**Kick-off: CO2 incubator for cell culture**

University and hospital laboratories want a roomy CO2 incubator that rolls out for cleaning. It keeps cell cultures at 37 °C, 5% CO2 and about 95% humidity, day and night. Plan for 2,000 a year at a middle price. Dependability comes before cost.

**Capacity**
- Chamber of at least 190 litres, with 1.1 m² of shelf or more.
- Each shelf carries 4 kg, also when drawn halfway out.
- At least 2.5 litres of water for humidity.

**Size**
- With doors shut: at most 900 mm wide, 800 deep and 1,100 high.
- At most 130 kg empty.
- It stays upright when fully open, with a loaded shelf drawn out.

**Performance**
- Settable to 45 °C, and even within 0.5 K across the shelves.
- From room air to 5% CO2 within five minutes.
- Users can look at cultures without losing the atmosphere.
- A controller fault must not cook the cultures.

**Connections, all given**
- 230 V through a BS 1363 plug, 450 W at most.
- CO2 at 0.3 bar through tube of 4 to 6 mm bore.
- The building's alarm line, 30 V, which must also report a power failure.
- Probe leads with plugs up to 25 mm across must reach the closed chamber.
- Two wall straps, 25 mm wide, each pulling up to 200 N.

**Use**
- The front opens to at least 120 degrees.
- The chamber is wiped with 70% ethanol. Shelving comes out without tools and withstands an autoclave at 121 °C.
- Electrical safety to IEC 61010-1.

**Our shop**
We are sheet-metal cabinet makers with some plastics and rubber moulding. We have no toughening furnace. Large panels don't fit our deburring drum, so their edges are brushed by hand.

## Design

## What the brief fixes

The chamber needs volume, even warmth and wet air inside a limited box. I take 620 x 521 x 665 mm inside. That is 214 L after the rounded corners.

The worst shelf case is a loaded tray drawn out 225 mm. A 2 kg tray with 4 kg on it weighs 59 N, and its centre then lies 48 mm ahead of the front hooks. The rear hooks, 360 mm behind, must hold down 59 × 48 / 360 = 8 N. The front hooks carry 67 N.

Rolling over a sill, one castor may hang free. The two on the other diagonal then carry almost everything: (118 + 20 + 4) / 2 = 71 kg each.

## Keeping the warmth even

| Choice | Options | Decision |
|---|---|---|
| Jacket | Water, 10 mm round 1.75 m² of liner | Adds 17.5 kg to a 118 kg machine and breaks the 130 kg limit |
| | Foam straight on the liner | Buries the heaters in foam for good |
| | **10 mm of air** | Light, and the liner goes in after foaming |
| Viewing | One insulated door | Every look costs a refill of gas |
| | **Glass door behind an insulated door** | Meant to keep the atmosphere in |
| Shelving | Ledges welded to the liner | Can't go into an autoclave |
| | **Hooked supports on lift-off uprights** | All of it comes out |
| Case | Top and sides in one sheet | Our brake can't fold it |
| | **Three folded sheets, spot welded** | Only ordinary folds |

From the middle outwards, the width is 310 of chamber, 1 of liner, 10 of air, 0.8 of jacket, 62.2 of foam and 1 of case: 385 mm.

The foam is 57 mm thick above, 46 below and only 27 behind. With 0.025 W/mK and 17 K across it, the loss is 0.025 × 17 × 39 m (the sum of area over thickness) = 17 W. The back accounts for almost 40% of that. I accept it, because the rear equipment also needs depth.

Five 55 W foils heat the liner. A wall foil gives 55 / (0.44 × 0.56) = 223 W/m², low enough to keep the liner near 56 °C at full power, by estimate. The smaller bottom foil, at 250 W/m², brings it near 58 °C. A 70 W foil keeps the door side warm, so that the glass stays clear. That makes 345 W of heating.

## Moving air and gas

A 110 mm fan draws air from under the ceiling and sends it down a rear duct. It passes a 4 W germicidal lamp, crosses the water and rises through the perforated trays. A cover over the pan shades the cultures from the lamp. It also carries the water sensor.

Gas enters through a barb, a valve that is shut at rest and a 0.3 micron filter. The valve's 0.8 mm orifice passes about 3.4 L/min at 0.3 bar. Reaching 5% in a mixed chamber takes 214 × ln(1/0.95) = 11 L, or 3.2 minutes. One rear port stays open as a breather, so the chamber can't build up pressure. A hose or cap on it would defeat that, so it has no barb. Its slotted mouth stands only 1.2 mm out of its nut, which gives them no hold.

## Two doors, two seals

The glass is 644 x 689 x 5 mm and weighs 5.5 kg, about 6 kg with its fittings. Its hinges are 480 mm apart and its centre is 334 mm from the pins, so each hinge sees 59 × 334 / 480 = 41 N sideways. Pads and bushes keep metal off the glass.

A silicone ring clips over the liner's rim, and the glass bends its lip by 3 mm. A quarter turn of the latch pulls the glass onto it.

The outer door has a hollow plastic frame, a heated steel plate on foam tape and a formed skin. Magnets in its gasket hold it shut. Its sloping edge lets it open to 171 degrees before it meets the case. A striker on the plate works the door switch, which tells the controller to stop fan, gas and lamp.

## Shelves that can't unhook

Five trays of 580 x 450 mm give 1.3 m². Each support hooks into two slotted uprights and slides back 8 mm. Its rear hook then sits under a step, which takes the 8 N of lift. The uprights hang on pins under thumb-screwed clamps, so no tool is needed.

## Pieces, materials and processes

| Pieces | Material | Process at 2,000 a year | What it asks |
|---|---|---|---|
| Case, rear cover, base | Galvanised steel, mostly 1 mm; base 2 and 2.5 | Punch or laser, fold, spot weld, powder coat | Inside radius of one thickness, clipped corners |
| Liner | Stainless 304, 1 mm | Rolled strip, drawn back, welded, polished | 30 mm corners |
| Trays, ducts, uprights | Stainless 304 | Punch or laser, fold, polish | Hole edges clear of folds |
| Tray supports, 20,000 a year | Stainless 304 | Blanked on a die, folded | Numbers that pay for a die |
| Water pan | Stainless 304, 0.8 mm | Deep drawn | Sloping walls, large radii |
| Door frame | PVC | Extruded, mitred, hot-plate welded | One section for all four sides |
| Door skin | ABS | Vacuum formed | Draft, one wall; a far simpler tool than an injection mould of this size |
| Bezel, port, latch, fan | ABS, PC, PBT-GF30, PP | Injection moulded | Draft, even walls |
| Inner gasket | Silicone | Press moulded as one ring | No corner joints |
| Insulation | Polyurethane | Foamed in the case | Taped seams, vents, closed nuts |
| Glass | Soda-lime | Cut and drilled here, toughened outside | All holes before toughening |

## Bought, not made

We buy the fan motor, valve, pump, infrared CO2 sensor, probes, foils, lamp, switches and cut-outs. We also buy 80 kg castors, levelling feet, blind clinch nuts and screws.

## Foam first, chamber second

1. Weld and paint the case. Fit jacket, spacers and back panel, then foam it face down with a collapsible plug in the jacket.
2. Weld and polish the liner, stick on its foils and slide it in from the front, on two nylon bearers.
3. Fit access port, gasket and hinge posts, then the strips that close the plinth.
4. Fit wall fittings, motor, gas train and control board, then the rear cover.
5. Fit fan, ducts, uprights, pan, supports and trays.
6. Hang the glass, then the finished outer door.
7. Set the cabinet on its base and clamp its front feet.

## Check against the brief

| Target | Verdict |
|---|---|
| 190 L | Met: 214 L |
| 1.1 m² of shelf | Met: 1.3 m² |
| 4 kg a shelf, half drawn | To be tested; hook forces as above |
| 2.5 L of water | Met: 4.0 L to the brim |
| 900 x 800 x 1,100 mm | Met: about 818 x 713 x 972, over door lead, clamps and screw heads. The mains cord, coiled on its hook, widens it to about 882 |
| 130 kg | Met: 118 kg |
| Upright with doors open | To be tested. The doors, about 15 kg, lean 0.4 m past the front wheels (6 kg m); a loaded tray drawn halfway has its centre over those wheels and adds nothing; the cabinet holds back about 26 kg m |
| 37 °C, 5% CO2 and about 95% humidity, held day and night | To be tested |
| 45 °C, even within 0.5 K | To be tested |
| 5% CO2 in five minutes | To be tested; estimate 3.2 |
| Look without losing the atmosphere | To be tested: the glass inner door stays shut, but its gasket's tightness isn't shown |
| Controller fault | To be tested: a limit with its own probe, and a 70 °C cut-out on the liner. The cut-out acts too late for cultures, so the limit must cut the heaters through a relay of its own; that circuit isn't in the model yet |
| 230 V, BS 1363, 450 W | Met: 380 W, of which 345 heat, 15 run lamp, fan, pump, sensor and valve, and 20 are left for ballast and electronics |
| CO2 hose | Met: the nipple has two barbs in line, 5.2 mm at the ridges in front and 6.5 mm behind. A 4 mm tube stretches by 5.2 / 4 - 1 = 30% on the front one, as a 5 mm tube does on the rear one (6.5 / 5 - 1). On the rear barb alone it would have to stretch by about 60% |
| Alarm, also on power failure | To be tested: the relay is held in while all is well |
| 25 mm probe plug, chamber closed | To be tested: the plug passes the 30 mm bore. Whole caps would have to be notched by the user, so both are slit with a blade after moulding, from the rim to 3 mm past the middle. The lead slips in sideways and the slit closes round it; its tightness has to be tested |
| Wall straps, 200 N | To be tested; two steel hooks, 37 mm wide inside for the 25 mm straps |
| Front opens to 120 degrees | Met: 171 for the outer door, 169 for the glass |
| Ethanol; autoclave; no tools | Met for shelving and ducts, all stainless; ethanol on the plastics, such as the ABS port, is to be tested |
| IEC 61010-1 | To be tested. The plinth holds mains wiring, so its bottom plate runs on under the strips' flanges. Ending short of them, it would leave a gap of about 16 x 31 mm at each corner, which admits a finger. The widest slot left is 4 mm, and a test finger is 12 mm thick |
| Middle price | Not costed; parts and labour must be priced before release |

Weak spots, which stay open:
- The liner's top edge may sag by about 2.6 mm. The gasket's foot then no longer fills the gap there, and only 1.4 mm of its flange still laps the frame. The edge must be stiffened.
- The six mains plugs on the control board are alike, so wiring needs a check. They must be keyed against swapping.
- Someone could still plug the breather's 4 mm bore, and pressure could then build up behind the glass. The instructions must forbid it, and a second vent or a relief valve must be added.
- Chlorine cleaners attack the stainless steel, so the instructions must rule them out.
- Brushing the painted panels' edges by hand is labour that still has to be planned.

design.py (build123d, millimetres) builds the pieces and their assembly, and ends with product, the parts list, where each made piece names the folder of its shop programs. Its other words: bodies: what moves as one, the first standing still; joins: how the copies of a body hold; joints: a tree, each at 0 in the pose drawn; stops: copies that meet at the end of a range; followers: pushed along until they touch; cables: drawn only; order: each copy with the way it comes from, and how far; show: about six seconds of the product at work; bends: pressed aside as the other moves; in_place: wound, tied or threaded where it sits; carries: the load of its use; yearly: how many are made in a year; spec: the ratings, loads, sizes and flows of such a product; turn: leaves its place by turning. Part 1 of 4:

FILE: design.py
"""Air-jacketed CO2 incubator, 215 L, on its roller base. The back faces -y, the doors +y."""
from math import cos, radians, sin, tan

from build123d import *


# Cabinet
T, THIN = 1, 0.8  # sheet of case, panels and trays; of jacket, pan and door plate
HALF, DEPTH, BOTTOM, TOP = 385, 560, 100, 970
FLOOR = 178  # top of the sheet that parts plinth from insulation
RETURN, LAP = 28, 18  # flanges of the case
SCREW_X = 369  # line of the screws in those flanges
BLIND_NUT = {3: (4.2, 6.3, 9.6, 5.3), 4: (5.4, 7.9, 11.2, 7.1), 5: (6.4, 8.7, 11.2, 7.1)}  # by thread: hole, body, length, depth of thread
GROMMET = (12, 8)  # hole and bore
HOOK_Z, HOOK_PITCH, HOOK_OUT, HOOK_T = 896.5, 67, 29, 2
STRIP_Z = (110, 167)
TOP_PLUGS = [(-322, 535), (322, 535)]  # in the nuts for the stacking plate
DOOR_LEAD = (539, 122)  # y, z of the door cable's hole
FOOT_X, FOOT_Y, FOOT_PAD = 358, (47, 508), 8
HEAVY, RAIL_T = 2.5, 3  # castor beams and door hinges; foot rails
SWITCH_Z, MAINS_X, OUTLET_X = 138, -67, 45

# Roller base
DECK, DECK_T, DECK_HALF, DECK_Y, SKIRT = 72, 2, 392, (-6, 598), 28
CASTOR_H, CASTOR_X, CASTOR_IN, CASTOR_HOLES, TRAIL, WHEEL = 52, 320, 36, (60, 40), 18, 38
CASTOR_SWING = (14, 22, 14, 22)
CLAMP_Z, CLAMP_PITCH = 55, 36

# Rear cover, inside sizes
COVER_X, COVER_Y, COVER_Z, COVER_BEVEL, COVER_FLANGE = (-325, 202), -77, (132, 918), 14, 21
COVER_SCREWS = [(-337, 873), (-337, 510), (-337, 195), (214, 873), (214, 459), (214, 195)]
VENT, VENT_Y = (40, 6), (-55, -41, -27, -13)
VENT_Z = ((875, 815, 755, 295, 235, 175), (875, 815, 755, 529, 469))
ALARM_Z, INLET_Z, WINDOW_Y, PANEL_T = (533, 681), (212, 430), -58, 1.5
HATCH_AT, HATCH, HATCH_SCREWS = (-181, 391), (99, 122), (56, -44)
INLET_Y, GAS_Z, SPARE_Z, STARTER_Z, FUSE_Z, GLAND_Z = -36, 408, 374, 294, 265, 232
BLANK_AT, BLANK, BLANK_SCREWS, TERMINAL_AT, TERMINAL_PITCH = (-31, 641), (46, 66), (34, 34), (-28, 565), 10
INLET_FACE, ALARM_FACE = COVER_X[1] - 0.5, COVER_X[0] + 0.5
PANEL_SCREWS = ([(186, 213), (186, 428)], [(-309, 540), (-309, 674)])
NIPPLE_FLANGE, NIPPLE_BORE, BARB_L, TIP_L = (14, 3, 5), 2.5, 15, 12  # diameter, rim and height of the flange; the thin barb's length is last
NIPPLE_THREAD = (10, 1, 2, 11)  # diameter, pitch, relief and length
PORT_AT, PORT_BORE, PORT_FLANGE, PORT_END, PORT_WAIST = (257, 847), 30, 60, 44, -20

# Equipment on the back panel, as x, z
BOARD_AT, BOARD, BOARD_UP = (-190, 400), (220, 150), 9
BOARD_HOLES = [(u, v) for u in (-104, 0, 104) for v in (-12, 69)] + [(-104, -69), (104, -69)]
MAINS_V, SIGNAL_V = -62, 66
MAINS_PLUGS = {"supply": 80, "cut-out": 50, "walls": 18, "bottom": -14, "door": -46, "lamp": -78}
SIGNAL_PLUGS = {"alarm": -92, "sensor": -76, "pump": -58, "probe": -44, "fan": -30, "valve": -16, "water": 14, "switch": 32, "display": 50, "guard": 92}
RELAY_V, ZONES, BOARD_SLOT = -38, ("walls", "bottom", "door"), (10, 2)
BOARD_SLOTS = [(MAINS_PLUGS[zone] - 3.8, RELAY_V + 1.3) for zone in ZONES]  # lengthen the creepage under each solid-state relay
MOTOR_AT, MOTOR_HOLES = (0, 805), 56
VALVE_AT, FILTER_X, BALLAST_AT, SENSOR_AT, PUMP_AT, TRAP_AT = (135, GAS_Z - 14), 68, (80, 300), (-190, 730), (-190, 630), (-25, 530)
UNIT_PITCH = {VALVE_AT: 36, BALLAST_AT: 90, SENSOR_AT: 96, PUMP_AT: 70, TRAP_AT: 54}
TRAP = (40, 70, 30)
GAS_PORTS = [(5, GAS_Z), (-15, 660), (-90, 700), (100, 520), (-65, 292)]  # CO2, to the sensor, back from it, to the sample outlet; the last stays open as the chamber's breather
PROBES = [(70, 700), (110, 660)]  # of the controller, of the overheat limit
WATER_AT, DRAIN_AT, LAMP_AT, LAMP_L, LAMP_PLAY = (-225, 295), (TRAP_AT[0], 292), (10, 335), 136, 1.5
HOLDERS = [(LAMP_AT[0] + s * ((LAMP_L + LAMP_PLAY) / 2 + 6), LAMP_AT[1]) for s in (-1, 1)]
JACKET_LEAD, SWITCH_LEAD, PLINTH_LEADS = (-200, 232.5), (-230, 232.5), {"hose": (30, 152), "mains": (60, 152), "door": (90, 152)}
EARTH_AT, BOND_FAN = [(x, 208) for x in (140, 90, 115, 30)], (-16, 16)  # the cord's earth has the first stud to itself; each of the others takes the tags of two bonding wires
FLOOR_SCREWS = [(-270, 190), (0, 190)]
POUR_HOLE, POUR_AT, FOAM_VENTS = 22, [(-120, 213), (60, 213)], [(x, z) for x in (-280, 160) for z in (500, 900)]
WELL_AT, WELL_STUD = (-205, 530), 6  # the cut-out is reached through this well; its stud stands off the middle
STEMS, STEM_FLATS, STEM_HOLE = [*PROBES, WATER_AT, DRAIN_AT, *HOLDERS, *GAS_PORTS], 6.8, (9, 7, 2)
SLEEVE_HOLE, PORT_HOLE = 20.2, 40  # the port is located by the liner; the outer sheets clear the round under its flange
LINER_HOLES, WALL_HOLES = {SLEEVE_HOLE: [MOTOR_AT], 35: [PORT_AT]}, {23: [MOTOR_AT], PORT_HOLE: [PORT_AT]}  # in the liner; in jacket and foam
CASE_EARTH, COVER_EARTH, STRIP_EARTH_X, REAR_EARTH = (120, 60), (120, -40), 109, (150, 150)  # studs in bottom plate and cover, as x, y, in the switch plate and in the rear strip

# Chamber
MID = 568  # height of the middle of chamber and doors
LINER, LINER_R, LINER_T = (620, 665), 30, 1
LINER_BACK, LINER_SEAM, LINER_MOUTH, DISH_R = 40, 58, 561, 12
LINER_FLOOR = MID - LINER[1] / 2
JACKET, MOUTH_GAP = 11, 3  # from the liner's inside to the jacket's; from its outside to the front frame
JACKET_BACK = LINER_BACK - JACKET - THIN
BEARER, BEARER_AT = (20, JACKET - LINER_T, 460), (265, 95)
STEM_SPACER, WELL, POCKET = (14, 2, LINER_BACK - LINER_T - T), (28, 1.5, LINER_BACK - LINER_T - T), (28, 1.5, 70)  # diameter, wall and length
FOIL_T, FOIL_Y, WALL_FOIL, BOTTOM_FOIL, REAR_FOIL, REAR_FOIL_Z = 0.5, 300, (440, 560), (500, 440), (500, 500), 520  # 220 to 250 W/m2
HANG_Y, HANG_W, HANG_SLIDE = (130, 490), 14, 8  # a support's hooks, their width, and how far it slides back to lock
UPRIGHT_Y, UPRIGHT, UPRIGHT_T, UPRIGHT_Z, UPRIGHT_PINS = (HANG_Y[0] + HANG_SLIDE, HANG_Y[1]), (42, 17), 1.2, (290, 850), (320, 830)
SLOT_H, SLOT_STEP, SLOT_PITCH, SLOTS = 12, 2.5, 30, 15
BOSS_Z, BOSS_L = 861, 10  # for the uprights' clamps
TRAY, TRAY_Y, TRAY_Z, TRAY_HOLE, TRAY_PITCH = (580, 450, 12), 313, range(350, 711, 90), 10, 26
PLATE_AT = 430  # a culture plate on the middle tray
HANG = 18  # from a support's ledge to the middle of its hooks
DUCT_HALF, DUCT_FACE, DUCT_Z, DUCT_PINS = 165, 78, (280, 876), [(x, z) for x in (-140, 140) for z in (400, 730)]
HOOD_HALF, HOOD_OUT, HOOD_Z, HOOD_SCREWS = 100, 30, (750, 876), [(-128, 815), (128, 815)]
FAN, FAN_Y, FAN_H, HUB_H, BLADES, SHAFT = 110, 47, 24, 16, 12, 6
PAN, PAN_RIM = (316, 360, 42), 10
LID_PIVOT, LID_SLOPE, LID_PLAY, LID_TOP, LID_END = (58, 291), 55, 0.9, 301, 412  # pan cover
DIP_AT, DIP_Z = (-120, 340), 247  # the water sensor in it, and its prism, which clears the pan's rim when the cover is raised
PIN, NECK, PIN_BODY, DUCT_PIN_BODY = 10, (8.1, 1.5), UPRIGHT[1] - UPRIGHT_T, DUCT_FACE - T - LINER_BACK
PIN_FOOT, NECK_SLOT = 22, NECK[0] + 0.6
SLEEVE = (20, 1, 41.8)  # diameter, wall and length; the back panel centres it on the motor

# Glass door
GLASS, GLASS_R, GLASS_Y, GLASS_T = (644, 689), 40, 569, 5
LIGHT, GLASS_PIN, GLASS_HINGE, GLASS_KNUCKLE = 1.5, 5, 56, 30  # sheet of its fittings; pin, hinge and middle knuckle
PLAY, PAD_T, PAD_FREE, PAD, BUSH = 0.3, 1, 1.2, (18, 50), 8  # the bushes centre the screws in the glass and set the pads' squeeze
GLASS_AXIS = (334, GLASS_Y + GLASS_T + PAD_T - (GLASS_PIN + PLAY) / 2)
GLASS_HINGE_Z, CLAMP_X, GLASS_SCREWS = (MID - 240, MID + 240), 297, (-15, 15)
FRAME_SCREW_X, LEAF_SCREWS, KEEPER_SCREWS = 327, (-8, 8), (-24, 24)
LATCH_X, KNOB, TONGUE, TONGUE_T, LATCH_BASE_T, SPINDLE, PEG_R = -272, 68, 63, 4, 2.5, 10, 20
LATCH_Y = GLASS_Y + GLASS_T + LATCH_BASE_T
LATCH_SEAL, LATCH_GROOVE, THRUST_T, LATCH_PLAY = (9.5, 1.5), (12.4, 2), 1, 0.1  # O-ring on the spindle, its groove, the PTFE washer
LEAD_IN = (1.2, 20, 0.5)  # takes the spindle through the O-ring: length, angle, radius of its edges (ISO 3601-2)
LIP_SQUEEZE = 3  # of the gasket's lip
GASKET_LEG, GASKET_LAP = (1, 5), 4  # height and length of its leg inside the liner; its lap on the front frame
DOOR_SWITCH_Z, POCKET_Z, STRIKE_Y = 921, 927, 572

# Outer door
DOOR, DOOR_PIN, DOOR_HINGE, DOOR_KNUCKLE = (770, 808), 10, 100, 60
DOOR_AXIS, DOOR_HINGE_Z = (383, DEPTH + HEAVY + (DOOR_PIN + PLAY) / 2), (MID - 328, MID + 328)
POST_SCREWS, WING_SCREWS = (-40, 40), (-18, 18)
DOOR_NUT_PLATE, NUT_T = (16, DOOR_KNUCKLE), 5
DOOR_BACK = DOOR_AXIS[1] + DOOR_PIN / 2 + HEAVY
PLATE_Y, SKIN_Y, FACE_Y, BAND_Y, BAND_X, SKIN_T, SKIN_R = 592.2, 595, 616, 624, (262, 278), 2.7, 6
FRAME_W, FRAME_T, FOAM_T, DOOR_LEAD_X = 42, 2.5, 20, 355
DOOR_LEAD_D, DOOR_LEAD_Y = 9, 584
SILL_INLETS, SILL_OUTLET = [(DOOR_LEAD_Y, s * DOOR_LEAD_X) for s in (-1, 1)], (20, 0)  # the door cable comes in from below at either end, and leaves forward in the middle
TAPE, DOOR_CUTOUT = (12, 1), (-28, 380)  # foam tape, which lets the heated plate move on the frame; the plate's cut-out
LAND_Y = PLATE_Y - TAPE[1]
SEAL_IN = 33.5  # from the door's edge to the middle of the magnetic gasket
DOOR_OPEN, GLASS_OPEN, LID_OPEN = 171.5, 169, 7.9

# Control panel, as seen from the front
BEZEL_Z, BEZEL, BEZEL_T, FASCIA, FASCIA_UP = 677, (300, 136, 14), 3, (244, 96), 6
BEZEL_SCREWS, BEZEL_WINDOW = [(-75, -60), (75, -60)], (250, 100)
BEZEL_NUT_PLATE, BEZEL_NUT_T = (12, 166), 3
KEYS, KEY_D, KEY_TRAVEL = [(u, v) for v in (-8, -32) for u in (0, 24, 48)] + [(78, -32)], 18, 0.3
DISPLAYS, DISPLAY = [(-25, 24), (24, 24)], (38, 19, 8)
LAMPS, TRIMMER = [(-82, v) for v in (36, 28, 20, 12)] + [(-42, 38), (7, 38), (69, -10), (89, -10)], (-91, 12)
PANEL_BOARD, PANEL_BOARD_TOP, PANEL_PLUG = (200, 86), -5, (-60, -34)
PANEL_BOSSES = [(-90, -33), (-90, 33), (12, -20), (63, -20), (90, 33)]
PCB, FASCIA_T = 1.6, 0.25
CORNER_R, ROOT_R = 1.5, 1  # inside corners of bezel and access port; roots of the latch knob's grip and spindle

AXES = {"x": (1, 0, 0), "y": (0, 1, 0), "z": (0, 0, 1)}
UP, CUT = (Align.CENTER, Align.CENTER, Align.MIN), Mode.SUBTRACT


# Features. A section across an axis is drawn in the other two coordinates, in the order x, y, z.

def across(axis, at):
    return {"x": Plane.YZ.offset(at), "y": Plane.XZ.offset(-at), "z": Plane.XY.offset(at)}[axis]


def prism(axis, span, sketch, mode=Mode.ADD):
    with BuildPart() as body:
        with BuildSketch(across(axis, span[0])):
            add(sketch)
        extrude(amount=span[1] - span[0], dir=AXES[axis])
    add(body.part, mode=mode)


def shape(kind, places, *sizes, **words):
    """A sketch of one figure at several places."""
    with BuildSketch() as sketch:
        with Locations(*places):
            kind(*sizes, **words)
    return sketch.sketch


def outline(points):
    with BuildSketch() as sketch:
        with BuildLine():
            Polyline(*points, close=True)
        make_face()
    return sketch.sketch


def block(x, y, z, mode=Mode.ADD):
    with Locations((min(x), min(y), min(z))):
        Box(*(abs(b - a) for a, b in (x, y, z)), align=Align.MIN, mode=mode)


def rod(axis, span, d, places=((0, 0),), mode=Mode.ADD):
    prism(axis, span, shape(Circle, places, d / 2), mode)


def drill(axis, span, d, places=((0, 0),)):
    rod(axis, span, d, places, CUT)


def nut_holes(axis, span, d, places):
    drill(axis, span, BLIND_NUT[d][0], places)


def turned(points, mode=Mode.ADD):
    with BuildPart() as body:
        with BuildSketch(Plane.XZ):
            add(outline(points))
        revolve(axis=Axis.Z)
    add(body.part, mode=mode)


def cone(places, z, d, mode=Mode.ADD):
    """A boss or cored hole, with its two diameters."""
    for x, y in places:
        with Locations((x, y, z[0])):
            Cone(d[0] / 2, d[1] / 2, z[1] - z[0], align=UP, mode=mode)


def hexagon(span, flats):
    prism("z", span, shape(RegularPolygon, [(0, 0)], flats / 2, 6, major_radius=False))


def folded(axis, span, t, path):
    """Folded sheet, lying to the left of the path; the inside radius is one thickness."""
    near = [Vector(p) for p in path]
    left = [(b - a).normalized().rotate(Axis.Z, 90) for a, b in zip(near, near[1:])]
    far = [p + (m + n) * t / (1 + m.dot(n)) for p, m, n in zip(near, left[:1] + left, left + left[-1:])]
    bends = [(p, q) if m.cross(n).Z > 0 else (q, p) for p, q, m, n in zip(near[1:], far[1:], left, left[1:])]
    with BuildSketch() as section:
        add(outline(near + far[::-1]))
        for outer, inner in bends:
            fillet(section.vertices().sort_by_distance(outer)[0], 2 * t)
            fillet(section.vertices().sort_by_distance(inner)[0], t)
    prism(axis, span, section.sketch)


def knuckle(span, bore, t, open_at):
    """Three quarters of a curl about z, open over the quarter toward the two signs given."""
    with BuildSketch() as curl:
        Circle(bore / 2 + t)
        Circle(bore / 2, mode=CUT)
        with Locations((open_at[0] * bore, open_at[1] * bore)):
            Rectangle(2 * bore, 2 * bore, mode=CUT)
    prism("z", span, curl.sketch)


def keyholes(places):
    """Keyholes that hang on pins at these places."""
    with BuildSketch() as sketch:
        with Locations(*[(u, v + NECK[0] / 2 - 10) for u, v in places]):
            SlotOverall(20, NECK_SLOT, rotation=90)
        with Locations(*[(u, v - 12) for u, v in places]):
            Circle(PIN / 2 + 1)
    return sketch.sketch


def chamber_outline(out):
    """The chamber's cross-section, grown all round."""
    return shape(RectangleRounded, [(0, MID)], LINER[0] + 2 * out, LINER[1] + 2 * out, LINER_R + out)


def stem_holes():
    return shape(RectangleRounded, STEMS, *STEM_HOLE)


def both(x, zs):
    return [(s * x, z) for s in (-1, 1) for z in zs]


def about(centres, offsets):
    return [c + k for c in centres for k in offsets]


def corners(at, size):
    return [(at[0] + i * size[0] / 2, at[1] + j * size[1] / 2) for i in (-1, 1) for j in (-1, 1)]


HOOK_SCREWS = both(SCREW_X, about([HOOK_Z], (-HOOK_PITCH / 2, HOOK_PITCH / 2)))
STRIP_SCREWS = both(SCREW_X, STRIP_Z)
FRAME_SCREWS = both(SCREW_X, about(DOOR_HINGE_Z, POST_SCREWS))  # both sides have the nuts for the door's hinges
GLASS_FRAME_SCREWS = [(FRAME_SCREW_X, z) for z in about(GLASS_HINGE_Z, LEAF_SCREWS)] + [(-FRAME_SCREW_X, z) for z in about([MID], KEEPER_SCREWS)]
UNIT_SCREWS = [(x + s * p / 2, z) for (x, z), p in UNIT_PITCH.items() for s in (-1, 1)] + corners(MOTOR_AT, (MOTOR_HOLES, MOTOR_HOLES))
BACK_SCREWS, HATCH_HOLES = COVER_SCREWS + UNIT_SCREWS + PANEL_SCREWS[0] + PANEL_SCREWS[1], [(HATCH_AT[0], HATCH_AT[1] + v) for v in HATCH_SCREWS]
BOARD_POSTS = [(BOARD_AT[0] + u, BOARD_AT[1] + v) for u, v in BOARD_HOLES]
TERMINAL_SCREWS = [(TERMINAL_AT[0], TERMINAL_AT[1] + s * 1.5 * TERMINAL_PITCH) for s in (-1, 1)]
ALARM_SCREWS = corners(BLANK_AT, BLANK_SCREWS) + TERMINAL_SCREWS
FEET = [(s * FOOT_X, y) for s in (1, -1) for y in FOOT_Y]
STILE_HOLES = [(HALF - SCREW_X, z - MID) for z in about(DOOR_HINGE_Z, WING_SCREWS)]
GLASS_HOLES = {BUSH + 0.2: [(CLAMP_X, z - MID) for z in about(GLASS_HINGE_Z, GLASS_SCREWS)], 16: [(LATCH_X, 0)]}
SKIN_HOLES = [(u, BEZEL_Z - MID + v) for u, v in BEZEL_SCREWS]
CASTOR_STUDS = [p for x in (-CASTOR_X, CASTOR_X) for p in corners((x, CASTOR_IN), CASTOR_HOLES)]
CLAMP_SCREWS = [(FOOT_Y[1] + s * CLAMP_PITCH / 2, CLAMP_Z) for s in (-1, 1)]


# Cabinet: its origin is on the floor, under the middle of the back
# The cut edges of the painted panels, here and on the roller base, are brushed to 0.3 by hand before coating, and drawn square

def make_right_side():
    edge = HALF - RETURN
    with BuildPart() as side:
        folded("z", (BOTTOM, TOP - T), T, [(edge, T), (HALF, T), (HALF, DEPTH - T), (edge, DEPTH - T)])
        drill("x", (HALF - T, HALF), 16, [DOOR_LEAD])
        nut_holes("y", (T, 2 * T), 5, [p for p in HOOK_SCREWS + STRIP_SCREWS if p[0] > 0])
        nut_holes("y", (DEPTH - 2 * T, DEPTH - T), 5, [p for p in FRAME_SCREWS + STRIP_SCREWS if p[0] > 0])
    return side.part


def make_left_side():
    return mirror(make_right_side(), Plane.YZ)


def make_top():  # laps inside the sides, since the brake can't fold all three as one
    half, edge, low = HALF - T, HALF - RETURN - 1, TOP - RETURN
    with BuildPart() as top:
        folded("y", (3.5, DEPTH - 3.5), T, [(half, TOP - LAP), (half, TOP), (-half, TOP), (-half, TOP - LAP)])
        folded("x", (-edge, edge), T, [(DEPTH - T, low), (DEPTH - T, TOP), (T, TOP), (T, low)])
        nut_holes("z", (TOP - T, TOP), 5, TOP_PLUGS)
    return top.part


def make_front_frame():
    with BuildPart() as frame:
        block((2 - HALF, HALF - 2), (DEPTH - T, DEPTH), (FLOOR - 1, TOP - 2))
        prism("y", (DEPTH - T, DEPTH), chamber_outline(LINER_T + MOUTH_GAP), CUT)
        drill("y", (DEPTH - T, DEPTH), 5.5, FRAME_SCREWS)
        drill("y", (DEPTH - T, DEPTH), 10, [(0, DOOR_SWITCH_Z)])
        nut_holes("y", (DEPTH - T, DEPTH), 4, GLASS_FRAME_SCREWS)
    return frame.part


def make_back_panel():
    with BuildPart() as panel:
        block((3 - HALF, HALF - 3), (0, T), (FLOOR + 1, TOP - 3))
        for d, places in [(SLEEVE_HOLE, [MOTOR_AT]), (PORT_HOLE, [PORT_AT]), (9, STEMS), (5.5, HOOK_SCREWS), (4.5, FLOOR_SCREWS), (GROMMET[0], [JACKET_LEAD, SWITCH_LEAD]), (4, EARTH_AT), (4.2, BOARD_POSTS),
                          (WELL[0] - 2 * WELL[1], [WELL_AT]), (POUR_HOLE, POUR_AT), (3, FOAM_VENTS)]:
            drill("y", (0, T), d, places)
        nut_holes("y", (0, T), 4, BACK_SCREWS)
    return panel.part


def make_floor():
    half, under = HALF - RETURN - 1, FLOOR - T
    with BuildPart() as floor:
        block((1.5 - HALF, HALF - 1.5), (5, DEPTH - 5), (under, FLOOR))
        folded("x", (-half, half), T, [(T, FLOOR + 22), (T, under), (20, under)])
        folded("x", (-half, half), T, [(DEPTH - 20, under), (DEPTH - T, under), (DEPTH - T, FLOOR + 22)])
        nut_holes("y", (T, 2 * T), 4, FLOOR_SCREWS)
        prism("y", (T, 2 * T), shape(Rectangle, [(x, z + 5) for x, z in COVER_SCREWS if z < FLOOR + 22], 10, 20), CUT)  # clear of the cover's lowest nuts
    return floor.part


def make_foot_rail():
    web, height, reach = HALF - T - FOOT_X, FLOOR - T - BOTTOM, (FOOT_Y[1] - FOOT_Y[0]) / 2
    with BuildPart() as rail:
        folded("y", (-reach - 18, reach + 18), RAIL_T, [(-20, 0), (web, 0), (web, height), (0, height)])
        drill("z", (0, RAIL_T), 12.5, [(0, -reach), (0, reach)])  # for the spigot of a DIN 929 M10 weld nut
    return rail.part


def make_bottom_plate():  # keeps fingers from the mains wiring in the plinth
    span = (BOTTOM - T, BOTTOM)
    with BuildPart() as plate:
        block((5 - HALF, HALF - 5), (3, DEPTH - 3), span)  # runs on under the strips' flanges, which closes the corners
        drill("z", span, 12, FEET)
        drill("z", span, 4, [CASE_EARTH])
    return plate.part


def plinth_strip(top):
    """Lies at y = 0 to T, with a stiffening flange toward +y."""
    half = HALF - RETURN - 4
    with BuildPart() as strip:
        block((3 - HALF, HALF - 3), (0, T), (BOTTOM + 2.5, top))
        folded("x", (-half, half), T, [(0, top), (0, BOTTOM + 0.5), (16, BOTTOM + 0.5)])  # slides in over the bottom plate
        drill("y", (0, T), 5.5, STRIP_SCREWS)
    return strip.part


def make_rear_strip():
    with BuildPart() as strip:
        add(plinth_strip(FLOOR + 0.3))
        drill("y", (0, T), GROMMET[0], PLINTH_LEADS.values())
        drill("y", (0, T), 4, [REAR_EARTH])
    return strip.part


def make_front_strip():
    with BuildPart() as strip:
        add(plinth_strip(FLOOR - 1.5))
        prism("y", (0, T), shape(RectangleRounded, [(0, SWITCH_Z)], 200, 48, 8), CUT)
    return strip.part


def make_switch_plate():
    with BuildPart() as plate:
        prism("z", (-PANEL_T, 0), shape(RectangleRounded, [(0, 0)], 236, 68, 3))
        prism("z", (-PANEL_T, 0), shape(Rectangle, [(-MAINS_X, 0)], 22, 28.5), CUT)
        prism("z", (-PANEL_T, 0), shape(SlotOverall, [(0, -4), (0, 4)], 20, 3), CUT)
        drill("z", (-PANEL_T, 0), 10.2, [(-OUTLET_X, 0)])
        drill("z", (-PANEL_T, 0), 4, [(-STRIP_EARTH_X, 0)])
    return plate.part


def make_hook():
    end, leg = HOOK_PITCH / 2 + 9, 20.5
    with BuildPart() as hook:
        folded("x", (-10.5, 10.5), HOOK_T, [(-end, 0), (HOOK_T - leg, 0), (HOOK_T - leg, HOOK_OUT - HOOK_T), (leg - HOOK_T, HOOK_OUT - HOOK_T), (leg - HOOK_T, 0), (end, 0)])
        tips = hook.edges().filter_by(Axis.Z).group_by(Axis.Y)
        fillet(tips[0] + tips[-1], 3)
        drill("z", (0, HOOK_T), 5.5, [(0, -HOOK_PITCH / 2), (0, HOOK_PITCH / 2)])
    return hook.part


def make_rear_cover():
    (left, right), back, (low, high), bevel = COVER_X, COVER_Y, COVER_Z, COVER_BEVEL
    lid = outline([(left - T, -0.5), (left - T, back + 4), (right - bevel + 4, back + 4), (right + T, back + bevel + T), (right + T, -0.5)])
    with BuildPart() as cover:
        folded("z", (low + 1.5, high - 1.5), T, [(right + COVER_FLANGE, 0), (right, 0), (right, back + bevel), (right - bevel, back), (left, back), (left, 0), (left - COVER_FLANGE, 0)])
        folded("x", (left + 1.5, right - bevel - 1), T, [(-0.5, low), (back, low), (back, high), (-0.5, high)])
        for span in ((low - T, low), (high, high + T)):
            prism("z", span, lid)
        for x, rows, (z0, z1) in zip(COVER_X, VENT_Z, (ALARM_Z, INLET_Z)):
            prism("x", (x - 2, x + 2), shape(SlotOverall, [(y, z) for y in VENT_Y for z in rows], *VENT, rotation=90), CUT)
            prism("x", (x - 30, x + 30), shape(RectangleRounded, [(0, (z0 + z1) / 2)], -2 * WINDOW_Y, z1 - z0, 5), CUT)
        drill("y", (-T, 0), 4.5, COVER_SCREWS)
        prism("y", (back - T, back), shape(Rectangle, [(HATCH_AT[0], HATCH_AT[1] + 6)], 80, 80), CUT)
        nut_holes("y", (back - T, back), 4, HATCH_HOLES)
        drill("z", (low - T, low), 4, [COVER_EARTH])
        drill("y", (back - T, back), 3, [((left + right - bevel) / 2, low + 5)])  # drain
        tips = [(x, z) for x, window in zip((left - COVER_FLANGE, right + COVER_FLANGE), (ALARM_Z, INLET_Z)) for z in (low + 1.5, *window, high - 1.5)]
        prism("y", (-T, 0), shape(RegularPolygon, tips, 7, 4), CUT)  # the flanges' corners are clipped
    return cover.part


def make_hatch():
    with BuildPart() as hatch:
        prism("z", (0, T), shape(RectangleRounded, [(0, 0)], *HATCH, 5))
        drill("z", (0, T), 4.5, [(0, v) for v in HATCH_SCREWS])
    return hatch.part


def make_inlet_panel():
    web = (INLET_FACE - PANEL_T, INLET_FACE)
    with BuildPart() as panel:
        folded("z", (INLET_Z[0] - 7, INLET_Z[1] + 7), PANEL_T, [(INLET_FACE, WINDOW_Y - 3), (INLET_FACE, 0), (INLET_FACE - 24, 0)])
        drill("y", (-PANEL_T, 0), 4.5, PANEL_SCREWS[0])
        for d, z in ((10.2, GAS_Z), (4, SPARE_Z), (22, STARTER_Z), (13, FUSE_Z), (16.2, GLAND_Z)):
            drill("x", web, d, [(INLET_Y, z)])
    return panel.part


def make_alarm_panel():
    web = (ALARM_FACE, ALARM_FACE + PANEL_T)
    with BuildPart() as panel:
        folded("z", (ALARM_Z[0] - 7, ALARM_Z[1] + 7), PANEL_T, [(ALARM_FACE + 24, 0), (ALARM_FACE, 0), (ALARM_FACE, WINDOW_Y - 3)])
        drill("y", (-PANEL_T, 0), 4.5, PANEL_SCREWS[1])
        prism("x", web, shape(Rectangle, [BLANK_AT], 20, 44), CUT)
        prism("x", web, shape(Rectangle, [TERMINAL_AT], 10, 18), CUT)
        nut_holes("x", web, 3, ALARM_SCREWS)
    return panel.part


def make_blanking_plate():
    with BuildPart() as plate:
        prism("z", (0, T), shape(RectangleRounded, [(0, 0)], *BLANK, 3))
        drill("z", (0, T), 3.4, corners((0, 0), BLANK_SCREWS))
    return plate.part


def make_access_port():
    r = PORT_BORE / 2
    with BuildPart() as port:
        turned([(r + 0.2, 3), (PORT_FLANGE / 2 - 0.1, 3), (PORT_FLANGE / 2, 0), (r + 2.8, 0), (r + 2.3, -PORT_END), (r + 0.25, -PORT_END), (r, PORT_WAIST)])
        fillet(port.faces().sort_by(Axis.Z)[-1].outer_wire().edges(), 2)
        fillet(port.faces().filter_by(Axis.Z).sort_by(Axis.Z)[1].inner_wires()[0].edges(), CORNER_R)
    return port.part


def make_port_cap():
    r = PORT_BORE / 2
    with BuildPart() as cap:
        bead = [(r, -5), (r + 0.5, -6), (r + 0.5, -7), (r, -8)]  # seals in the bore
        turned([(0, 3), (r + 1.8, 3), (r + 1.8, 0), (r, 0), *bead, (r - 0.6, -12), (r - 1.6, -12), (r - 1.8, 0.5), (0, 0.5)])
        fillet(cap.faces().sort_by(Axis.Z)[-1].edges(), 1.5)
        block((-0.05, 0.05), (-3, PORT_BORE), (-13, 4), CUT)  # slit with a blade, to take a probe's lead from the side
    return cap.part


def barb(root, way):
    """Outline of a barb for tube of 5 to 6 bore, from its root to its tip."""
    return [(r, root + way * z) for r, z in ((2.75, 0), (2.75, 4), (3.25, 5), (2.75, 9), (3.25, 10), (2.4, BARB_L))]


def thin_barb(root):
    """Outline of the barb ahead of it, for tube from 4 bore."""
    return [(r, root + z) for r, z in ((2.2, 0), (2.2, 3), (2.6, 4), (2.2, 7), (2.6, 8), (1.9, TIP_L))]


def make_nipple():
    (rim, high, root), (d, _, relief, end) = NIPPLE_FLANGE, NIPPLE_THREAD
    r = d / 2
    with BuildPart() as nipple:
        turned([*barb(-end, -1)[::-1], (r - 0.7, -end), (r, 0.7 - end), (r, -relief), (r - 0.7, -relief), (r - 0.7, 0), (rim / 2, 0), (rim / 2, high), (rim / 2 - 0.5, high + 0.5),
                *barb(root, 1), *thin_barb(root + BARB_L), (0, root + BARB_L + TIP_L), (0, -end - BARB_L)])
        drill("z", (-end - BARB_L, root + BARB_L + TIP_L), NIPPLE_BORE)
    return nipple.part


# Roller base

def make_deck():
    (rear, front), half, gap = DECK_Y, DECK_HALF, 2 * DECK_T + 0.5
    with BuildPart() as deck:
        folded("y", (rear + DECK_T + 0.5, front - gap), DECK_T, [(half, DECK - SKIRT), (half, DECK), (-half, DECK), (-half, DECK - SKIRT)])
        folded("x", (gap - half, half - gap), DECK_T, [(front, DECK - SKIRT), (front, DECK), (rear, DECK), (rear, DECK + SKIRT)])
        drill("y", (rear - DECK_T, rear), 8, [(291, DECK + 14)])
        prism("y", (rear - DECK_T, rear), shape(RegularPolygon, both(half - gap, [DECK + SKIRT]), 7, 4), CUT)
        for s in (-1, 1):
            nut_holes("x", (s * half, s * (half - DECK_T)), 5, CLAMP_SCREWS)
    return deck.part


def make_castor_beam():
    half, web, under = 376, 2 * CASTOR_IN + 6, DECK - DECK_T
    with BuildPart() as beam:
        folded("x", (6 - half, half - 6), HEAVY, [(0, CASTOR_H), (web, CASTOR_H), (web, under - HEAVY), (web + 22, under - HEAVY)])
        folded("y", (16, web - 8), HEAVY, [(-half, under), (-half, CASTOR_H), (half, CASTOR_H), (half, under)])
        drill("z", (CASTOR_H, CASTOR_H + HEAVY), 14, [(-247, 14), (247, 14)])
        drill("z", (CASTOR_H, CASTOR_H + HEAVY), 5, CASTOR_STUDS)
    return beam.part


def make_foot_clamp():
    side, low = DECK_HALF - FOOT_X, CLAMP_Z - DECK
    with BuildPart() as clamp:
        folded("y", (-28, 28), DECK_T, [(-14, FOOT_PAD), (side, FOOT_PAD), (side, low - 9)])
        prism("z", (FOOT_PAD, FOOT_PAD + DECK_T), shape(SlotOverall, [(-15, 0)], 51, 21), CUT)
        drill("x", (side, side + DECK_T), 5.5, [(-CLAMP_PITCH / 2, low), (CLAMP_PITCH / 2, low)])
    return clamp.part


# Chamber

def wrapper(out, t, span):
    """One sheet rolled round the chamber, with its welded seam on top."""
    with BuildPart() as sheet:
        prism("y", span, chamber_outline(out + t))
        prism("y", span, chamber_outline(out), CUT)
        block((-0.05, 0.05), span, (MID, TOP), CUT)
    return sheet.part


def make_liner():
    return wrapper(0, LINER_T, (LINER_SEAM, LINER_MOUTH))


def liner_dish(out, mouth=LINER_SEAM):
    with BuildPart() as dish:
        prism("y", (LINER_BACK - out, mouth), chamber_outline(out))
        fillet(dish.faces().sort_by(Axis.Y)[0].edges(), DISH_R + out)
    return dish.part


def make_liner_back():
    with BuildPart() as back:
        add(liner_dish(LINER_T))
        add(liner_dish(0), mode=CUT)
        for d, places in LINER_HOLES.items():
            drill("y", (0, LINER_SEAM), d, places)
        prism("y", (0, LINER_SEAM), stem_holes(), CUT)  # keep the fittings from turning
    return back.part


def make_jacket():
    return wrapper(JACKET, THIN, (JACKET_BACK + THIN, DEPTH - T))


def make_jacket_back():
    span = (JACKET_BACK, JACKET_BACK + THIN)
    with BuildPart() as back:
        prism("y", span, chamber_outline(JACKET + THIN))
        for d, places in [*WALL_HOLES.items(), (STEM_SPACER[0] + 0.2, STEMS), (WELL[0] + 0.2, [WELL_AT]), (GROMMET[0], [JACKET_LEAD])]:
            drill("y", span, d, places)
    return back.part


def make_insulation():  # polyurethane, foamed in place between jacket and case
    with BuildPart() as foam:
        block((T - HALF, HALF - T), (2 * T, DEPTH - 2 * T), (FLOOR, TOP - T))
        fillet(foam.edges().filter_by(Axis.Y), 3)
        prism("y", (0, DEPTH), shape(Rectangle, both(HALF - T, [TOP]), 2 * T, 2 * LAP), CUT)
        block((30 - HALF, HALF - 30), (T, 2 * T), (FLOOR + 24, TOP - 30))
        prism("y", (JACKET_BACK, DEPTH), chamber_outline(JACKET + THIN), CUT)
        for d, places in [*WALL_HOLES.items(), (STEM_SPACER[0], STEMS), (WELL[0], [WELL_AT]), (16, [JACKET_LEAD])]:
            drill("y", (0, LINER_BACK), d, places)
        prism("y", (DEPTH - T - POCKET[2], DEPTH), shape(SlotOverall, [(0, POCKET_Z - POCKET[0] / 2)], 2 * POCKET[0], POCKET[0], rotation=90), CUT)
    return foam.part


def tube(d, wall, length):
    with BuildPart() as part:
        rod("z", (0, length), d)
        drill("z", (0, length), d - 2 * wall)
    return part.part


def make_shaft_sleeve():
    return tube(*SLEEVE)


def make_stem_spacer():  # keeps a fitting's nut from crushing the foam
    return tube(*STEM_SPACER)


def make_well():
    return tube(*WELL)


def make_switch_pocket():  # keeps the foam off the door switch and the slack of its lead
    return tube(*POCKET)


def make_bearer():  # carries the liner across the air jacket
    return make_slab(*BEARER)


def hanger_outline(body):
    return [(0, 0), (PIN_FOOT / 2, 0), (PIN_FOOT / 2, 1.5), (PIN / 2, 2.5), (PIN / 2, body + 3), (PIN / 2 - 0.5, body + 3.5), (0, body + 3.5)]


def hanger(body):
    """A pin with a foot to weld on and a neck to hang on."""
    with BuildPart() as pin:
        turned(hanger_outline(body))
        add(Pos(0, 0, body) * tube(NECK[0] + 4, 2, NECK[1]), mode=CUT)
    return pin.part


def make_hanger_pin():
    return hanger(PIN_BODY)


def make_duct_pin():
    return hanger(DUCT_PIN_BODY)


def slotted_upright(low, high):
    """Stands against a wall at x = 0. Its slots are stepped, with these widths below and above the step."""
    (wide, deep), first = UPRIGHT, TRAY_Z[0] + HANG + 0.8
    edges, face = [first + k * SLOT_PITCH for k in range(SLOTS)], (-deep, UPRIGHT_T - deep)
    with BuildPart() as upright:
        folded("z", UPRIGHT_Z, UPRIGHT_T, [(0, wide / 2), (-deep, wide / 2), (-deep, -wide / 2), (0, -wide / 2)])
        prism("x", face, shape(Rectangle, [(0, z + SLOT_STEP / 2) for z in edges], low, SLOT_STEP), CUT)
        prism("x", face, shape(Rectangle, [(0, z + (SLOT_STEP + SLOT_H) / 2) for z in edges], high, SLOT_H - SLOT_STEP), CUT)
        prism("x", face, keyholes([(0, z) for z in UPRIGHT_PINS]), CUT)
    return upright.part


def make_upright():  # a support's front hook drops into the notch, which keeps it from sliding forward
    return slotted_upright(HANG_W + 1, HANG_W + 1 + 2 * HANG_SLIDE)


def make_rear_upright():  # the rear hook slides under the step, which keeps it from lifting
    return slotted_upright(HANG_W + 1 + 2 * HANG_SLIDE, HANG_W + 1)


def make_upright_clamp():
    """Holds an upright down on its pins; the origin is on the end of its boss."""
    foot = UPRIGHT_Z[1] + 0.3 - BOSS_Z
    with BuildPart() as clamp:
        folded("x", (-12, 12), UPRIGHT_T, [(8, UPRIGHT_T), (foot + UPRIGHT_T, UPRIGHT_T), (foot + UPRIGHT_T, 11)])
        drill("z", (0, UPRIGHT_T), 4.5)
    return clamp.part


def make_tray_support():
    """x = 0 is the middle of the uprights' sheet, z = 0 the ledge."""
    reach, half, web = (HANG_Y[1] - HANG_Y[0]) / 2, TRAY[1] / 2 + 1, -T
    with BuildPart() as support:
        folded("y", (-half, half), T, [(-23, -T), (web, -T), (web, TRAY[2])])
        folded("y", (20 - reach, reach - 20), T, [(web, 5), (web, TRAY[2] + 2.5), (-8, TRAY[2] + 2.5)])  # keeps the tray from tipping
        for y in (-reach, reach):
            span = (y - HANG_W / 2, y + HANG_W / 2)
            prism("y", span, shape(SlotOverall, [(0, HANG - 4)], 12, 4 * T, rotation=90) & shape(Rectangle, [(0, HANG)], 10, 10))
            prism("y", span, shape(SlotOverall, [(0, HANG - 4)], 10, 2 * T, rotation=90), CUT)
            block((web - T, web), span, (5, HANG))
    return support.part


def make_tray():
    x, y, high = TRAY[0] / 2, TRAY[1] / 2, TRAY[2]
    with BuildPart() as tray:
        folded("y", (2.5 - y, y - 2.5), T, [(-x, high), (-x, 0), (x, 0), (x, high)])
        folded("x", (2.5 - x, x - 2.5), T, [(-y, high), (-y, 0), (y - T, 0), (y - T, T - high)])
        with GridLocations(TRAY_PITCH, TRAY_PITCH, 21, 16):
            Cylinder(TRAY_HOLE / 2, 4 * T, mode=CUT)
    return tray.part


def make_rear_duct():
    half, (low, high), face = DUCT_HALF, DUCT_Z, (DUCT_FACE, DUCT_FACE - T)
    with BuildPart() as duct:
        folded("z", (low, high - 2.5), T, [(half, LINER_BACK), (half, DUCT_FACE), (-half, DUCT_FACE), (-half, LINER_BACK)])
        folded("x", (2.5 - half, half - 2.5), T, [(DUCT_FACE, low), (DUCT_FACE, high), (LINER_BACK + 0.5, high)])
        drill("y", face, 10, [(MOTOR_AT[0] + 13 * i, MOTOR_AT[1] + 13 * j) for i in range(-3, 4) for j in range(-3, 4)])  # keeps fingers from the fan
        prism("y", face, keyholes(DUCT_PINS), CUT)
        nut_holes("y", face, 4, HOOD_SCREWS)
    return duct.part


def make_top_duct():
    """Open at the top, so that the fan draws from under the ceiling."""
    half, (low, high), out, edge = HOOD_HALF, HOOD_Z, DUCT_FACE + HOOD_OUT, HOOD_SCREWS[1][0] + 10
    with BuildPart() as duct:
        folded("z", (low + 1.5, high), T, [(-edge, DUCT_FACE), (-half, DUCT_FACE), (-half, out), (half, out), (half, DUCT_FACE), (edge, DUCT_FACE)])
        folded("x", (1.5 - half, half - 1.5), T, [(out, high), (out, low), (DUCT_FACE + 3, low)])
        drill("y", (DUCT_FACE, DUCT_FACE + T), 4.5, HOOD_SCREWS)
    return duct.part


def make_fan():
    with BuildPart() as fan:
        with BuildSketch(Plane.XY.offset(2)):
            with PolarLocations(0.36 * FAN, BLADES):
                Rectangle(0.26 * FAN, 1.8)
        extrude(amount=FAN_H - 2, taper=0.7)
        cone([(0, 0)], (0, 2), (FAN, FAN - 0.1))
        cone([(0, 0)], (2, HUB_H), (11, 10.6))
        prism("z", (0, HUB_H), shape(Circle, [(0, 0)], SHAFT / 2 + 0.1) & shape(Rectangle, [(0, -1)], 8, SHAFT + 1.2), CUT)  # D bore, a sliding fit
    return fan.part


def pan_body(out, rim=PAN_RIM):
    """The pan's room grown by out, under a slab; z = 0 is the underside of the pan."""
    high = PAN[2] - out
    with BuildPart() as body:
        with BuildSketch(Plane.XY.offset(high)):
            RectangleRounded(PAN[0] - 2 * (PAN_RIM - out), PAN[1] - 2 * (PAN_RIM - out), 35 + out)
        extrude(amount=THIN - PAN[2], taper=5)
        fillet(body.faces().sort_by(Axis.Z)[0].edges(), 10 + out)
        prism("z", (high, PAN[2] + 20), shape(RectangleRounded, [(0, 0)], PAN[0] + 2 * (rim - PAN_RIM), PAN[1] + 2 * (rim - PAN_RIM), 35 + rim))
        fillet(body.faces().filter_by(Axis.Z).sort_by(Axis.Z)[1].inner_wires()[0].edges(), 4 + THIN - out)
    return body.part


def make_water_pan():
    with BuildPart() as pan:
        add(pan_body(THIN))
        add(pan_body(0, PAN_RIM + 5), mode=CUT)
    return pan.part


def make_pan_cover():
    half, (pin_y, pin_z), top = DUCT_HALF + 2.5 + LID_PLAY + T, LID_PIVOT, LID_TOP
    r, low = PIN / 2 + 0.2, pin_z - 12
    slot = Pos(*LID_PIVOT) * Rot(0, 0, 180 + LID_SLOPE) * (shape(Circle, [(0, 0)], r) + outline([(0, -r), (7, -r), (25, -r - 7), (25, r + 7), (7, r), (0, r)]))
    with BuildPart() as cover:
        folded("y", (DUCT_FACE + 4, LID_END - 2.5), T, [(half, LINER_FLOOR), (half, top), (-half, top), (-half, LINER_FLOOR)])
        folded("x", (2.5 - half, half - 2.5), T, [(LID_END, top - 30), (LID_END, top), (LID_END - 10, top)])
        for span in ((-half, T - half), (half - T, half)):
            block(span, (pin_y - 14, DUCT_FACE + 10), (low, top - 2.5))  # ears, whose steep, flared slots hook over the duct's pins
            block(span, (pin_y - 14, pin_y + 12), (low, pin_z + 11))
            prism("x", span, slot, CUT)
            block(span, (pin_y + 15, pin_y + 60), (LINER_FLOOR, low), CUT)
            prism("x", span, shape(SlotOverall, [(y, top - 18) for y in (170, 260, 350)], 56, 14), CUT)
        drill("z", (top - T, top), 8.5, [DIP_AT])
    return cover.part


def gasket_ring(section):
    """A section, given as distance out from the liner's inside and y, swept round the chamber's mouth."""
    with BuildPart() as ring:
        with BuildSketch(Plane.XY.offset(MID)):
            add(outline([(LINER[0] / 2 + r, y) for r, y in section]))
        sweep(path=(across("y", DEPTH) * chamber_outline(0)).wire())
    return ring.part


LIP = [(3.4, 562.5), (7.3, GLASS_Y + LIP_SQUEEZE - 0.6), (6.5, GLASS_Y + LIP_SQUEEZE), (2.2, 563.5), (0.1, 563.5)]

def make_inner_gasket():
    """Foot and leg grip the liner's rim between them. The flange laps the front frame, and the barb catches behind it."""
    inner, outer, behind_frame = LINER_T - 0.3, LINER_T + MOUTH_GAP + 0.3, DEPTH - T
    (grip, front), (high, long), lap = LIP[-1], GASKET_LEG, LINER_T + MOUTH_GAP + GASKET_LAP
    tip = LINER_MOUTH - long
    leg = [(-high, front), (-high, tip + 2), (grip - 0.5, tip), (grip, tip), (grip, LINER_MOUTH)]  # the pan rides over its ramp
    foot = [(inner, LINER_MOUTH), (inner, DEPTH - 5), (3, DEPTH - 5), (outer + 0.5, behind_frame - 0.6), (outer + 0.5, behind_frame), (outer, behind_frame), (outer, DEPTH)]
    return gasket_ring([*leg, *foot, (lap, DEPTH), (lap, DEPTH + 1), *LIP])


# Glass door; the hinge pieces stand about their pin

def make_glass():  # toughened after drilling
    with BuildPart() as glass:
        prism("z", (0, GLASS_T), shape(RectangleRounded, [(0, 0)], *GLASS, GLASS_R))
        for d, places in GLASS_HOLES.items():
            drill("z", (0, GLASS_T), d, places)
    return glass.part


def outer_knuckles(length, middle):
    return [(s * (middle / 2 + 1), s * length / 2) for s in (-1, 1)]


def make_glass_hinge_post():
    foot, side, half = DEPTH - GLASS_AXIS[1], GLASS_PIN / 2 + LIGHT, GLASS_HINGE / 2
    with BuildPart() as post:
        folded("z", (-half, half), LIGHT, [(-14, foot), (side, foot), (side, -5)])
        for span in outer_knuckles(GLASS_HINGE, GLASS_KNUCKLE):
            block((side - LIGHT, side), (-5, 0), span)
            knuckle(span, GLASS_PIN, LIGHT, (1, -1))
        drill("y", (foot, foot + LIGHT), 4.5, [(FRAME_SCREW_X - GLASS_AXIS[0], z) for z in LEAF_SCREWS])
    return post.part


def make_glass_hinge_wing():
    bore, x = GLASS_PIN + PLAY, CLAMP_X - GLASS_AXIS[0]
    face, middle = (bore / 2, bore / 2 + LIGHT), (-GLASS_KNUCKLE / 2, GLASS_KNUCKLE / 2)
    with BuildPart() as wing:
        prism("y", face, shape(RectangleRounded, [(x + 8, 0)], 42, GLASS_HINGE, 3))
        block((x, 0), face, middle)
        knuckle(middle, bore, LIGHT, (-1, 1))
        drill("y", face, 4.5, [(x, z) for z in GLASS_SCREWS])
    return wing.part


def rounded_plate(size, t, radius=3):
    with BuildPart() as plate:
        prism("z", (0, t), shape(RectangleRounded, [(0, 0)], *size, radius))
    return plate.part


def two_hole_plate(size, t, d, holes):
    with BuildPart() as plate:
        add(rounded_plate(size, t))
        drill("z", (0, t), d, [(0, v) for v in holes])
    return plate.part


def make_glass_pad():
    return two_hole_plate(PAD, PAD_FREE, BUSH, GLASS_SCREWS)


def make_glass_nut_plate():
    return two_hole_plate(PAD, NUT_T, 4, GLASS_SCREWS)


def pin_outline(d, length):
    return [(0, 0.25 * d), (0.6 * d, 0.25 * d), (0.7 * d, 0.15 * d), (0.7 * d, 0), (d / 2, 0), (d / 2, 0.5 - length), (d / 2 - 0.5, -length), (0, -length)]


def hinge_pin(d, length):
    with BuildPart() as pin:
        turned(pin_outline(d, length))
    return pin.part


def make_glass_hinge_pin():
    return hinge_pin(GLASS_PIN, GLASS_HINGE)


def make_latch_base():
    with BuildPart() as base:
        cone([(0, 0)], (-LATCH_BASE_T, 0), (56, 55.8))
        cone([(0, 0)], (-LATCH_BASE_T - GLASS_T, -LATCH_BASE_T), (15.6, 15.8))
        cone([(0, 0)], (-LATCH_BASE_T - GLASS_T, 0), (SPINDLE + 0.25, SPINDLE + 0.45), CUT)
        chamfer(base.faces().sort_by(Axis.Z)[-1].inner_wires()[0].edges(), ROOT_R)  # clears the round at the spindle's root
        drill("z", (-LATCH_BASE_T - GLASS_T, LATCH_GROOVE[1] - LATCH_BASE_T - GLASS_T), LATCH_GROOVE[0])
        with BuildSketch():  # the knob's peg runs a quarter turn in this slot
            with BuildLine(mode=Mode.PRIVATE) as track:
                CenterArc((0, 0), PEG_R, 180.8, 88.4)
            SlotArc(track.line.edge(), 4.6)
        extrude(amount=-LATCH_BASE_T, mode=CUT)
    return base.part


SPINDLE_L = LATCH_BASE_T + GLASS_T + THRUST_T + LATCH_PLAY


def make_latch_knob():
    (lead, angle, edge), r = LEAD_IN, SPINDLE / 2
    with BuildPart() as spindle:
        turned([(0, 0), (r + 0.05, 0), (r - 0.05, lead - SPINDLE_L), (r - 0.05 - lead * tan(radians(angle)), -SPINDLE_L), (0, -SPINDLE_L)])
        fillet(spindle.edges().filter_by(GeomType.CIRCLE).sort_by(Axis.Z)[:2], edge)
    with BuildPart() as knob:
        with BuildSketch():
            Circle(KNOB / 2)
            Polygon((0, -24), (TONGUE, -11), (TONGUE, 11), (0, 24), align=None)
        extrude(amount=TONGUE_T, taper=0.7)
        for s in (-1, 1):  # ramps that draw the glass onto its gasket
            prism("x", (TONGUE - 16, TONGUE), outline([(s * 4, TONGUE_T), (s * 16, TONGUE_T - 2.6), (s * 16, TONGUE_T)]), CUT)
        with BuildSketch(Plane.XY.offset(TONGUE_T)):
            SlotOverall(62, 0.75 * TONGUE_T)
        extrude(amount=9.5, taper=2)
        add(spindle.part)
        fillet([e for face in knob.faces().filter_by(Axis.Z) for wire in face.inner_wires() for e in wire.edges()], ROOT_R)
        cone([(0, 0)], (-SPINDLE_L, 1.5), (3, 2.75), CUT)
        rod("z", (0.4 - LATCH_BASE_T, 0), 4, [(-PEG_R, 0)])
    return knob.part


def make_keeper():
    """The origin lies on the frame, between its screws."""
    lip = LATCH_Y + TONGUE_T - DEPTH + LIGHT
    with BuildPart() as keeper:
        folded("z", (-31, 31), LIGHT, [(-13, 12), (-13, 0), (7, 0)])
        folded("z", (-15, 15), LIGHT, [(2, lip), (-13, lip), (-13, 8)])
        drill("y", (0, LIGHT), 4.5, [(0, z) for z in KEEPER_SCREWS])
    return keeper.part


# Outer door: its origin is at the height of its middle

def make_door_hinge_post():
    bore = DOOR_PIN + PLAY
    face = (-bore / 2 - HEAVY, -bore / 2)
    with BuildPart() as post:
        block((-23, -9), face, (-DOOR_HINGE / 2, DOOR_HINGE / 2))
        for span in outer_knuckles(DOOR_HINGE, DOOR_KNUCKLE):
            block((-23, 0), face, span)
            knuckle(span, bore, HEAVY, (-1, -1))
        drill("y", face, 5.5, [(SCREW_X - DOOR_AXIS[0], z) for z in POST_SCREWS])
    return post.part


def make_door_hinge_wing():
    face, span = (DOOR_PIN / 2, DOOR_PIN / 2 + HEAVY), (-DOOR_KNUCKLE / 2, DOOR_KNUCKLE / 2)
    with BuildPart() as wing:
        block((-23, 0), face, span)
        knuckle(span, DOOR_PIN, HEAVY, (-1, 1))
        drill("y", face, 5.5, [(SCREW_X - DOOR_AXIS[0], z) for z in WING_SCREWS])
    return wing.part


def make_door_hinge_pin():
    return hinge_pin(DOOR_PIN, DOOR_HINGE)


def make_door_nut_plate():  # bonded into each stile before the frame is welded
    return two_hole_plate(DOOR_NUT_PLATE, NUT_T, 5, WING_SCREWS)


# Extruded sections, as x in from the door's edge and y; the first outline is the outside
FRAME_SECTION = [  # its edge slopes, so that the open door meets the case well away from the hinge pins
    # the lip stands 1 mm clear of the skin's round corners, and takes a 3 mm bead of elastic adhesive along its sides
    [(3.2, DOOR_BACK), (FRAME_W, DOOR_BACK), (FRAME_W, LAND_Y), (8.5, LAND_Y), (8.5, SKIN_Y + 10), (6, SKIN_Y + 10), (6, SKIN_Y - 0.1), (0, SKIN_Y - 0.1)],
    [(5.3, DOOR_BACK + FRAME_T), (FRAME_W - FRAME_T, DOOR_BACK + FRAME_T), (FRAME_W - FRAME_T, LAND_Y - FRAME_T), (3.5, LAND_Y - FRAME_T)]]
SEAL_SECTION = [[(SEAL_IN + s * r, y) for s in (1, -1) for r, y in half[::s]] for half in (
    [(5.6, DEPTH), (5.6, 565), (7, 569), (5.6, 573.6), (7, 573.6), (7, DOOR_BACK)],
    [(4.6, DEPTH + 1), (4.6, DEPTH + 4.1)],  # takes the magnet strip
    [(4.6, 565.2), (6, 569), (4.6, 573.6)])]


def mitred(section, length):
    """A side of the door's frame along z, its outer edge at x = 0."""
    with BuildPart() as bar:
        prism("z", (-length / 2, length / 2), outline(section[0]))
        for hollow in section[1:]:
            prism("z", (-length / 2, length / 2), outline(hollow), CUT)
        for s in (-1, 1):
            split(bisect_by=Plane(origin=(0, 0, s * length / 2), z_dir=(-1, 0, -s)))
    return bar.part
